Subject: Flexible vacuum hose, 100 mm size, 250 mm long

Hello,

We build vacuum furnaces. Each pump stands on its own frame, so its port never lines up exactly with the chamber's, and both move as the plant warms up. Rigid pipe strains the ports. We need a flexible vacuum hose with a clamp flange at each end, about 500 a year.

It replaces rigid pieces 250 mm long, seal face to seal face, within 3 mm. Both ends must fit ISO 1609, ISO-K100: 130 mm across, 12 mm thick, with a centring recess 102.2 mm across and 4.5 mm deep, and seal faces of Ra 0.8. Our claws hook into a 2 mm deep groove in the back, out to 125 mm across. They need the space clear down to 110 mm across, for 14 mm behind the flange. Some sites use loose bolt rings, held by a 3 mm wire half sunk in the rim, 5 mm from the seal face.

The passage must be at least 90 mm clear throughout. The hose must shorten by 25 mm and lengthen by 12 mm, some 500 times in its life, and move 1 mm several times a day. Separately, it must take a fixed bend of 25 degrees, made once in fitting. One fitter must be able to shorten it by 5 mm with less than 150 N, and it should weigh under 2 kg. Both ports are anchored and can each bear a pull of 1,500 N.

It carries air, nitrogen, argon or helium, from atmosphere down to 1e-7 mbar, never above atmosphere. It runs at up to 120 °C and is baked at 180 °C. Helium leakage must stay under 1e-7 mbar l/s.

We are aiming at a works cost of 300 euros. We assume you have the usual machine shop, sheet metal and welding, with outside suppliers for castings, forgings, metal forming, mouldings, rubber and finishing.

Regards,
Purchasing, furnace division

## Design

**What the ports and the atmosphere ask**

1. The flanges are fixed by the standard. My freedom is the 226 mm between them. It must flex, hold out one bar from outside, and leave the claws their room.

2. There are three different movements: 1 mm every day, 25 mm shorter or 12 mm longer some 500 times, and one fixed bend of 25 degrees. The daily movement should stay elastic. The large ones may yield the wall and leave some set.

3. Vacuum pulls the two ends together. The ports are anchored, so they can carry this pull and the hose needs no tie rods. There is no overpressure inside, so it needs no braid either.

**What does the flexing**

4. I choose a metal bellows. A rubber hose is cheap, but it gives off gas, which counts against it at 1e-7 mbar and a 180 °C bake. A sliding tube with O-rings takes length but no bend, and puts a moving seal in the vacuum wall.

5. The bellows is hydroformed from one seam-welded tube. The alternative is a stack of rings welded at their edges. It flexes further, but the 38 side walls needed here would mean 38 rings and 39 ring welds. That does not suit a 300 euro hose.

6. I count on dies that the forming shop already has. They make flat-topped folds and end each length on a crest, with a narrow rim turned in. Dies for round folds and plain end cuffs would put the end welds in quiet metal, but they are an extra cost at 500 a year. The price of my choice is that the end welds flex with the folds.

**Fold depth and wall: soft enough for a hand, stiff enough for the air**

7. The bellows is 165 mm long, 118 mm outside and 100 mm in the bore, with 19 folds at a pitch of 165 / 19 = 8.7 mm. The wall starts as 0.2 mm strip in stainless steel 304. It welds well, stands the bake and suits these dry gases.

8. I treat each side wall as a strip 9 mm deep, held at both edges:
   - Spring rate: E t³ π D / L³ = 193,000 x 0.008 x 342 / 729 = 725 N/mm for each wall. Over 38 walls that is 19 N/mm, or about 21 with the stiffening of a wide plate. Shortening by 5 mm takes about 105 N.
   - Stress from the atmosphere: p L² / 2t² = 0.1 x 81 / 0.08, about 100 MPa.
   - Stress from movement: 3 E t / L² x 1/38, about 40 MPa for each millimetre.

   Pumped down and moved 1 mm, the wall sees about 140 MPa, against a yield of about 205 MPa when cold, but only some 155 MPa at 120 °C. That leaves little for what the strip sum omits.

9. These sums settle the wall and the depth. A 0.25 mm wall is twice as stiff and needs about 205 N for the 5 mm, over the limit. At 0.15 mm the atmosphere alone gives about 180 MPa. Folds only 6 mm deep in 0.2 mm wall would need more than 300 N.

10. The pull on the ports is one bar on the mean area, 109 mm across: about 950 N. Stretched by 12 mm, the spring adds 250 N, which makes 1,200 N.

**Two turned pieces at each end**

11. Each end is a flange and a stub, both in 304. One piece would save a weld, but it would be cut from a tube 130 mm across and 43 mm long. Two blanks need about 0.5 kg less stainless at each end.

12. The flange is welded on and cannot swivel. Clamps and loose bolt rings need no particular angle, so a rotating joint would gain nothing.

13. The stub's collar is 108 mm across, inside the 110 mm that the claws allow. It also saves mass: at 118 mm across, the two collars would add about 0.7 kg and break the 2 kg limit.

14. Behind the collar the stub narrows to a neck 103 mm across and 5.2 mm long. Its 1.5 mm wall keeps the weld's heat in the lip beyond it.

**Four ring welds without a gap on the vacuum side**

15. The stub butts on a shoulder 8 mm behind the seal face, 3.5 mm behind the recess floor, and is laser welded from the bore. The spigot is 2.5 mm long and its socket 2 mm deep, so the end faces close before the collar touches.

16. The bellows' rim, 1 mm wide, lies on the stub's lip. The first side wall hides this seam from the bore, so it is welded from outside and right through the rim. A register on the stub, 115.6 mm across in the 116 mm rim, centres the bellows and backs the weld.

**Making 500 hoses a year**

- Flange, 1,000 a year: turned from thick-walled tube. Back, rim and socket come first; then seal face and recess in one chucking. Castings risk pores in a vacuum wall.
- Stub, 1,000 a year: turned from tube. The neck is wide enough for a 3 mm grooving blade. Weld face and register share one chucking.
- Bellows, 500 a year: hydroformed in split dies, with an even pitch. The crest is 1.18 times the bore. Nothing is formed afterwards.
- Bought in: stainless tube and strip. Centring rings, O-rings, claws and bolt rings belong to the installation.

**From clean pieces to a tested hose**

1. Degrease, rinse and dry all five pieces, since dirt cannot be got out of a joint later.
2. Seat a stub in each flange and weld it from the bore under argon.
3. Set the bellows on the first stub's register. Hold the rim flat with a split ring in the first valley, tack it and weld it all round.
4. Fit the second end, check length and parallelism, and weld it.
5. Passivate the bore, keeping acid out of the laps on the air side. Rinse and bake dry.
6. Hold the length, pump down and test the seams with helium.
7. Check the seal faces, cap and bag.

**Check against the brief**

| Target | Verdict |
|---|---|
| 250 mm, within 3 mm | To be measured on each hose: 250 nominal, but the formed bellows' free length decides it |
| ISO-K100 ends, claw groove, wire | Met by the drawn sizes; Ra 0.8 to be measured |
| Claw room, 14 mm clear to 110 mm across | Met: collar 108 mm, and 28.2 mm from flange back to lip |
| Passage of 90 mm | Met: 100 mm |
| 25 mm shorter, 12 mm longer | To be tested; 1.3 mm closing for each fold, of an estimated 3.2 mm free |
| 500 full strokes | To be tested |
| 1 mm daily | To be tested hot; about 140 MPa by the strip sum |
| Fixed bend of 25 degrees | To be tested; 0.436 x 59 / 19 = 1.4 mm closing for each fold |
| 5 mm under 150 N | About 105 N by the sum; to be tested |
| Under 2 kg | Met: 1.75 kg |
| Pull under 1,500 N | Met by the sum: 1,200 N |
| Vacuum of 1e-7 mbar, leakage | To be tested; I set the leak limit at 1e-8 mbar l/s |
| 120 °C in use, 180 °C bake | To be tested; 304 yields earlier when hot |
| 300 euros | Not costed; served by existing dies, one formed bellows and separate end blanks |

**Weak spots that stay open**

- The end welds flex and set the life. The flat-topped folds have sharp corners, and forming thins the wall; the strip sum counts neither. Before release the stress must be worked out for the formed shape and thickness, hot, and the folds changed if the daily movement yields them.
- I rate the folds for 33 mm of compression, 16 mm of extension and a 30 degree bend. At 33 mm the first wall's root moves 33 / 38 = 0.87 mm, but the register's face is only 0.8 mm away. By this sum they touch, so the register must be made shorter, or the rating cut to below 0.8 x 38 = 30 mm. At 25 mm the root moves 0.66 mm.
- The bend opens the outer folds further than the repeated stroke does and leaves some set. No stroke may be added to a full bend.
- Nothing stops overtravel. With one end loose, vacuum would shorten the hose by 950 / 21 = 45 mm, so both ports must be anchored before pumping.
- The hose is stiff in torsion and must not be twisted. Wet chlorine or fluorine compounds would pit the thin wall.

design.py (build123d, millimetres) builds the pieces and their assembly, and ends with product, the parts list, where each made piece names the folder of its shop programs. Its other words: bodies: what moves as one, the first standing still; joins: how the copies of a body hold; joints: a tree, each at 0 in the pose drawn; holds_by: the pair that keeps a setting, or hand, or load; flexible: thin and springy; springs: their two ends; order: each copy with the way it comes from, and how far; show: about six seconds of the product at work; stands: false if it is held, hung or bolted down; mounted: what a wall, door or bench holds; flexes: a piece that bends as the hinge; part_of: the larger machine; yearly: how many are made in a year; spec: the ratings, loads, sizes and flows of such a product; turn: leaves its place by turning.

FILE: design.py
"""Flexible vacuum hose, ISO-K100 x 250: a formed bellows welded between two stubs and two clamp flanges."""
from build123d import *


MATERIAL = "stainless steel 304"
LENGTH = 250  # seal face to seal face
BORE = 100
EDGE = 0.4  # chamfers and edge rounds

# Flange, ISO-K100 to ISO 1609
FLANGE_D = 130
FLANGE_T = 12
RECESS_D = 102.2  # takes the ISO100 centring ring
RECESS_DEPTH = 4.5
CLAW_D = 125  # the groove for ISO-K claws runs from the stub out to here
CLAW_DEPTH = 2
WIRE_D = 3  # rim groove for the retaining wire of an ISO-F bolt ring
WIRE_Z = 5
SOCKET_D = 106
SOCKET_Z = 8  # shoulder that the stub butts on: the seam stays well behind the recess

BELLOWS_L = 165
CREST_D = 118
CRESTS = 20
FOLDS = CRESTS - 1
PLY = 0.2
RIM_BORE = 116  # each end is turned in to a narrow flat rim, which the weld melts
RIM_DEPTH = 1.6  # from the rim's face to the first side wall
SQUEEZE = 33  # rated stroke, 20 % of the folds' length
STRETCH = 16  # and 10 % longer
BEND = 30  # degrees, as a fixed bend
VACUUM_PULL = 950  # newtons: the atmosphere on the bellows' mean area

# Stub: a plain DN100 collar, then a neck and a weld lip for the bellows
STUB_D = 108
STUB_L = (LENGTH - BELLOWS_L) / 2 - SOCKET_Z  # to the face that the rim lies on
COLLAR_L = 27
SOCKET_PLAY = 0.1  # on the diameter, both faces turned
SPIGOT_D = SOCKET_D - SOCKET_PLAY
SPIGOT_L = 2.5  # longer than the socket is deep, so that the seam in the bore closes
NECK_D = 103  # floor of the gap before the first fold: it keeps the weld's heat in the lip
LIP_T = 2.3  # the lip is the outer half of the end crest
LIP_Z = STUB_L - LIP_T
LIP_R = 2
REGISTER_PLAY = 0.4  # on the diameter, in a formed rim
REGISTER_D = RIM_BORE - REGISTER_PLAY  # centres the bellows and backs the weld
REGISTER_L = 0.8
MOUTH_R = 1

AXIS_Z = FLANGE_D / 2


def circles(piece, diameter):
    """The round edges of one diameter, lowest first."""
    return piece.edges().filter_by(GeomType.CIRCLE).filter_by(lambda e: abs(2 * e.radius - diameter) < 0.01).sort_by(Axis.Z)


def make_flange():
    """Seal face on z = 0, back toward +z."""
    with BuildPart() as flange:
        with BuildSketch():
            Circle(FLANGE_D / 2)
        extrude(amount=FLANGE_T)
        with Locations(-Plane.XY):
            CounterBoreHole(BORE / 2, RECESS_D / 2, RECESS_DEPTH)
        with Locations((0, 0, FLANGE_T)):
            CounterBoreHole(SOCKET_D / 2, CLAW_D / 2, CLAW_DEPTH, FLANGE_T - SOCKET_Z)
        rim = circles(flange, FLANGE_D)
        chamfer([*rim, circles(flange, RECESS_D)[0], circles(flange, BORE)[0], circles(flange, CLAW_D)[-1]], EDGE)
        with Locations((0, 0, WIRE_Z)):
            Torus(FLANGE_D / 2, WIRE_D / 2, mode=Mode.SUBTRACT)
        fillet(circles(flange, FLANGE_D)[1:-1], EDGE)
    return flange.part


def make_stub():
    """Flange end on z = 0, weld lip toward +z."""
    steps = [(SPIGOT_D, 0, SPIGOT_L), (STUB_D, SPIGOT_L, COLLAR_L), (NECK_D, COLLAR_L, LIP_Z),
             (CREST_D, LIP_Z, STUB_L), (REGISTER_D, STUB_L, STUB_L + REGISTER_L)]
    with BuildPart() as stub:
        for diameter, start, end in steps:
            with BuildSketch(Plane.XY.offset(start)):
                Circle(diameter / 2)
            extrude(amount=end - start)
        Hole(BORE / 2)
        fillet(circles(stub, CREST_D)[0], LIP_R)
        fillet(circles(stub, BORE)[-1], MOUTH_R)
        chamfer([circles(stub, SPIGOT_D)[0], circles(stub, STUB_D)[-1], circles(stub, REGISTER_D)[-1]], EDGE)
    return stub.part


def make_bellows():
    """The room that the folds fill, along z from the first crest to the last, hollow inside each rim."""
    with BuildPart() as bellows:
        with BuildSketch():
            Circle(CREST_D / 2)
        extrude(amount=BELLOWS_L)
        with Locations(-Plane.XY, Plane.XY.offset(BELLOWS_L)):
            CounterBoreHole(BORE / 2, RIM_BORE / 2, RIM_DEPTH)
    return bellows.part


if __name__ == "__main__":
    flange, stub, bellows = make_flange(), make_stub(), make_bellows()
    fixed_end = Location((0, LENGTH / 2, AXIS_Z), (90, 0, 0))
    free_end = Location((0, -LENGTH / 2, AXIS_Z), (-90, 0, 0))
    assembly = Compound(children=[
        fixed_end * flange,  # Flange-1
        fixed_end * Pos(0, 0, SOCKET_Z) * stub,  # Stub-1
        fixed_end * Pos(0, 0, SOCKET_Z + STUB_L) * bellows,  # Bellows-1
        free_end * Pos(0, 0, SOCKET_Z) * stub,  # Stub-2
        free_end * flange,  # Flange-2
    ])

product = {
    "name": "Flexible vacuum bellows hose ISO-K100 x 250",
    "yearly": 500,
    "pieces": {
        "Flange": {"folder": "flange", "material": MATERIAL, "finish": "stainless"},
        "Stub": {"folder": "stub", "material": MATERIAL, "finish": "stainless"},
        "Bellows": {"folder": "bellows", "material": MATERIAL, "finish": "stainless", "flexible": True},
    },
    "bodies": {"fixed end": ["Flange-1", "Stub-1", "Bellows-1"], "free end": ["Stub-2", "Flange-2"]},
    "joins": [
        # laser butt weld all round in the bore, on the vacuum side, 1 wide and 1.5 deep, under argon
        ["Stub-1", "Flange-1", "weld"],
        ["Stub-2", "Flange-2", "weld"],
        # the rim is held flat on the lip and laser welded all round, under argon and without filler; the first fold hides
        # the seam from the bore, so it is welded from outside, right through, and leaves no crevice on the vacuum side
        ["Bellows-1", "Stub-1", "weld"],
        ["Bellows-1", "Stub-2", "weld"],
    ],
    # The bellows is the only guide and spring. The ranges are separate ratings with no stops: the stroke is for a straight hose,
    # the full bend is made once in fitting and takes no stroke. It springs back from small moves, and keeps some set after large ones.
    "joints": [{"name": "flex", "type": "turn-slide", "on": "fixed end", "moves": "free end", "at": [0, 0, AXIS_Z],
                "axis": [0, -1, 0], "about": [0, 0, 1], "range": {"slide": [-SQUEEZE, STRETCH], "turn": [-BEND, BEND]},
                "flexes": "Bellows-1", "holds_by": "load"}],
    "springs": [{"copy": "Bellows-1", "from": ["fixed end", [0, BELLOWS_L / 2, AXIS_Z]], "to": ["free end", [0, -BELLOWS_L / 2, AXIS_Z]]}],
    "order": [
        {"put": ["Flange-1"]},
        {"put": ["Stub-1"], "from": [0, -1, 0], "travel": 20},
        {"group": "second end", "steps": [{"put": ["Flange-2"]}, {"put": ["Stub-2"], "from": [0, 1, 0], "travel": 20}]},
        {"put": ["Bellows-1"], "from": [0, -1, 0], "travel": 20},
        {"put": ["@second end"], "from": [0, -1, 0], "travel": 20},
    ],
    "show": [
        {"move": {"flex.slide": -SQUEEZE}, "seconds": 1.5},
        {"move": {"flex.slide": STRETCH}, "seconds": 2},
        {"move": {"flex.slide": 0}, "seconds": 1},
        {"move": {"flex.turn": BEND}, "seconds": 1},
        {"move": {"flex.turn": 0}, "seconds": 1},
    ],
    "stands": False,
    "mounted": ["Flange-1"],  # in use Flange-2 is clamped too, to the port that moves
    "part_of": "vacuum line",
    "spec": {
        "mates": [["Flange-1", "ISO-K100 flange", [0, LENGTH / 2, AXIS_Z], [0, 1, 0]],
                  ["Flange-2", "ISO-K100 flange", [0, -LENGTH / 2, AXIS_Z], [0, -1, 0]]],
        "size": [FLANGE_D, LENGTH, FLANGE_D],
        "grams": 1750,
        "vacuum": ["Flange-1", "Stub-1", "Bellows-1", "Stub-2", "Flange-2"],
        "mbar": 1e-8,
        "bar": 1,  # here and under flows: the atmosphere outside, with no rating for pressure inside
        "loads": [{"on": "Stub-1", "newtons": VACUUM_PULL, "way": [0, -1, 0]}],  # Stub-2 bears the same the other way
        "bake_c": 200,
        "range_c": [-20, 150],
        "flows": [{"of": "vacuum", "bar": 1, "in": [0, RECESS_DEPTH - LENGTH / 2, AXIS_Z], "out": [0, LENGTH / 2 - RECESS_DEPTH, AXIS_Z], "bore": 95}],
    },
}
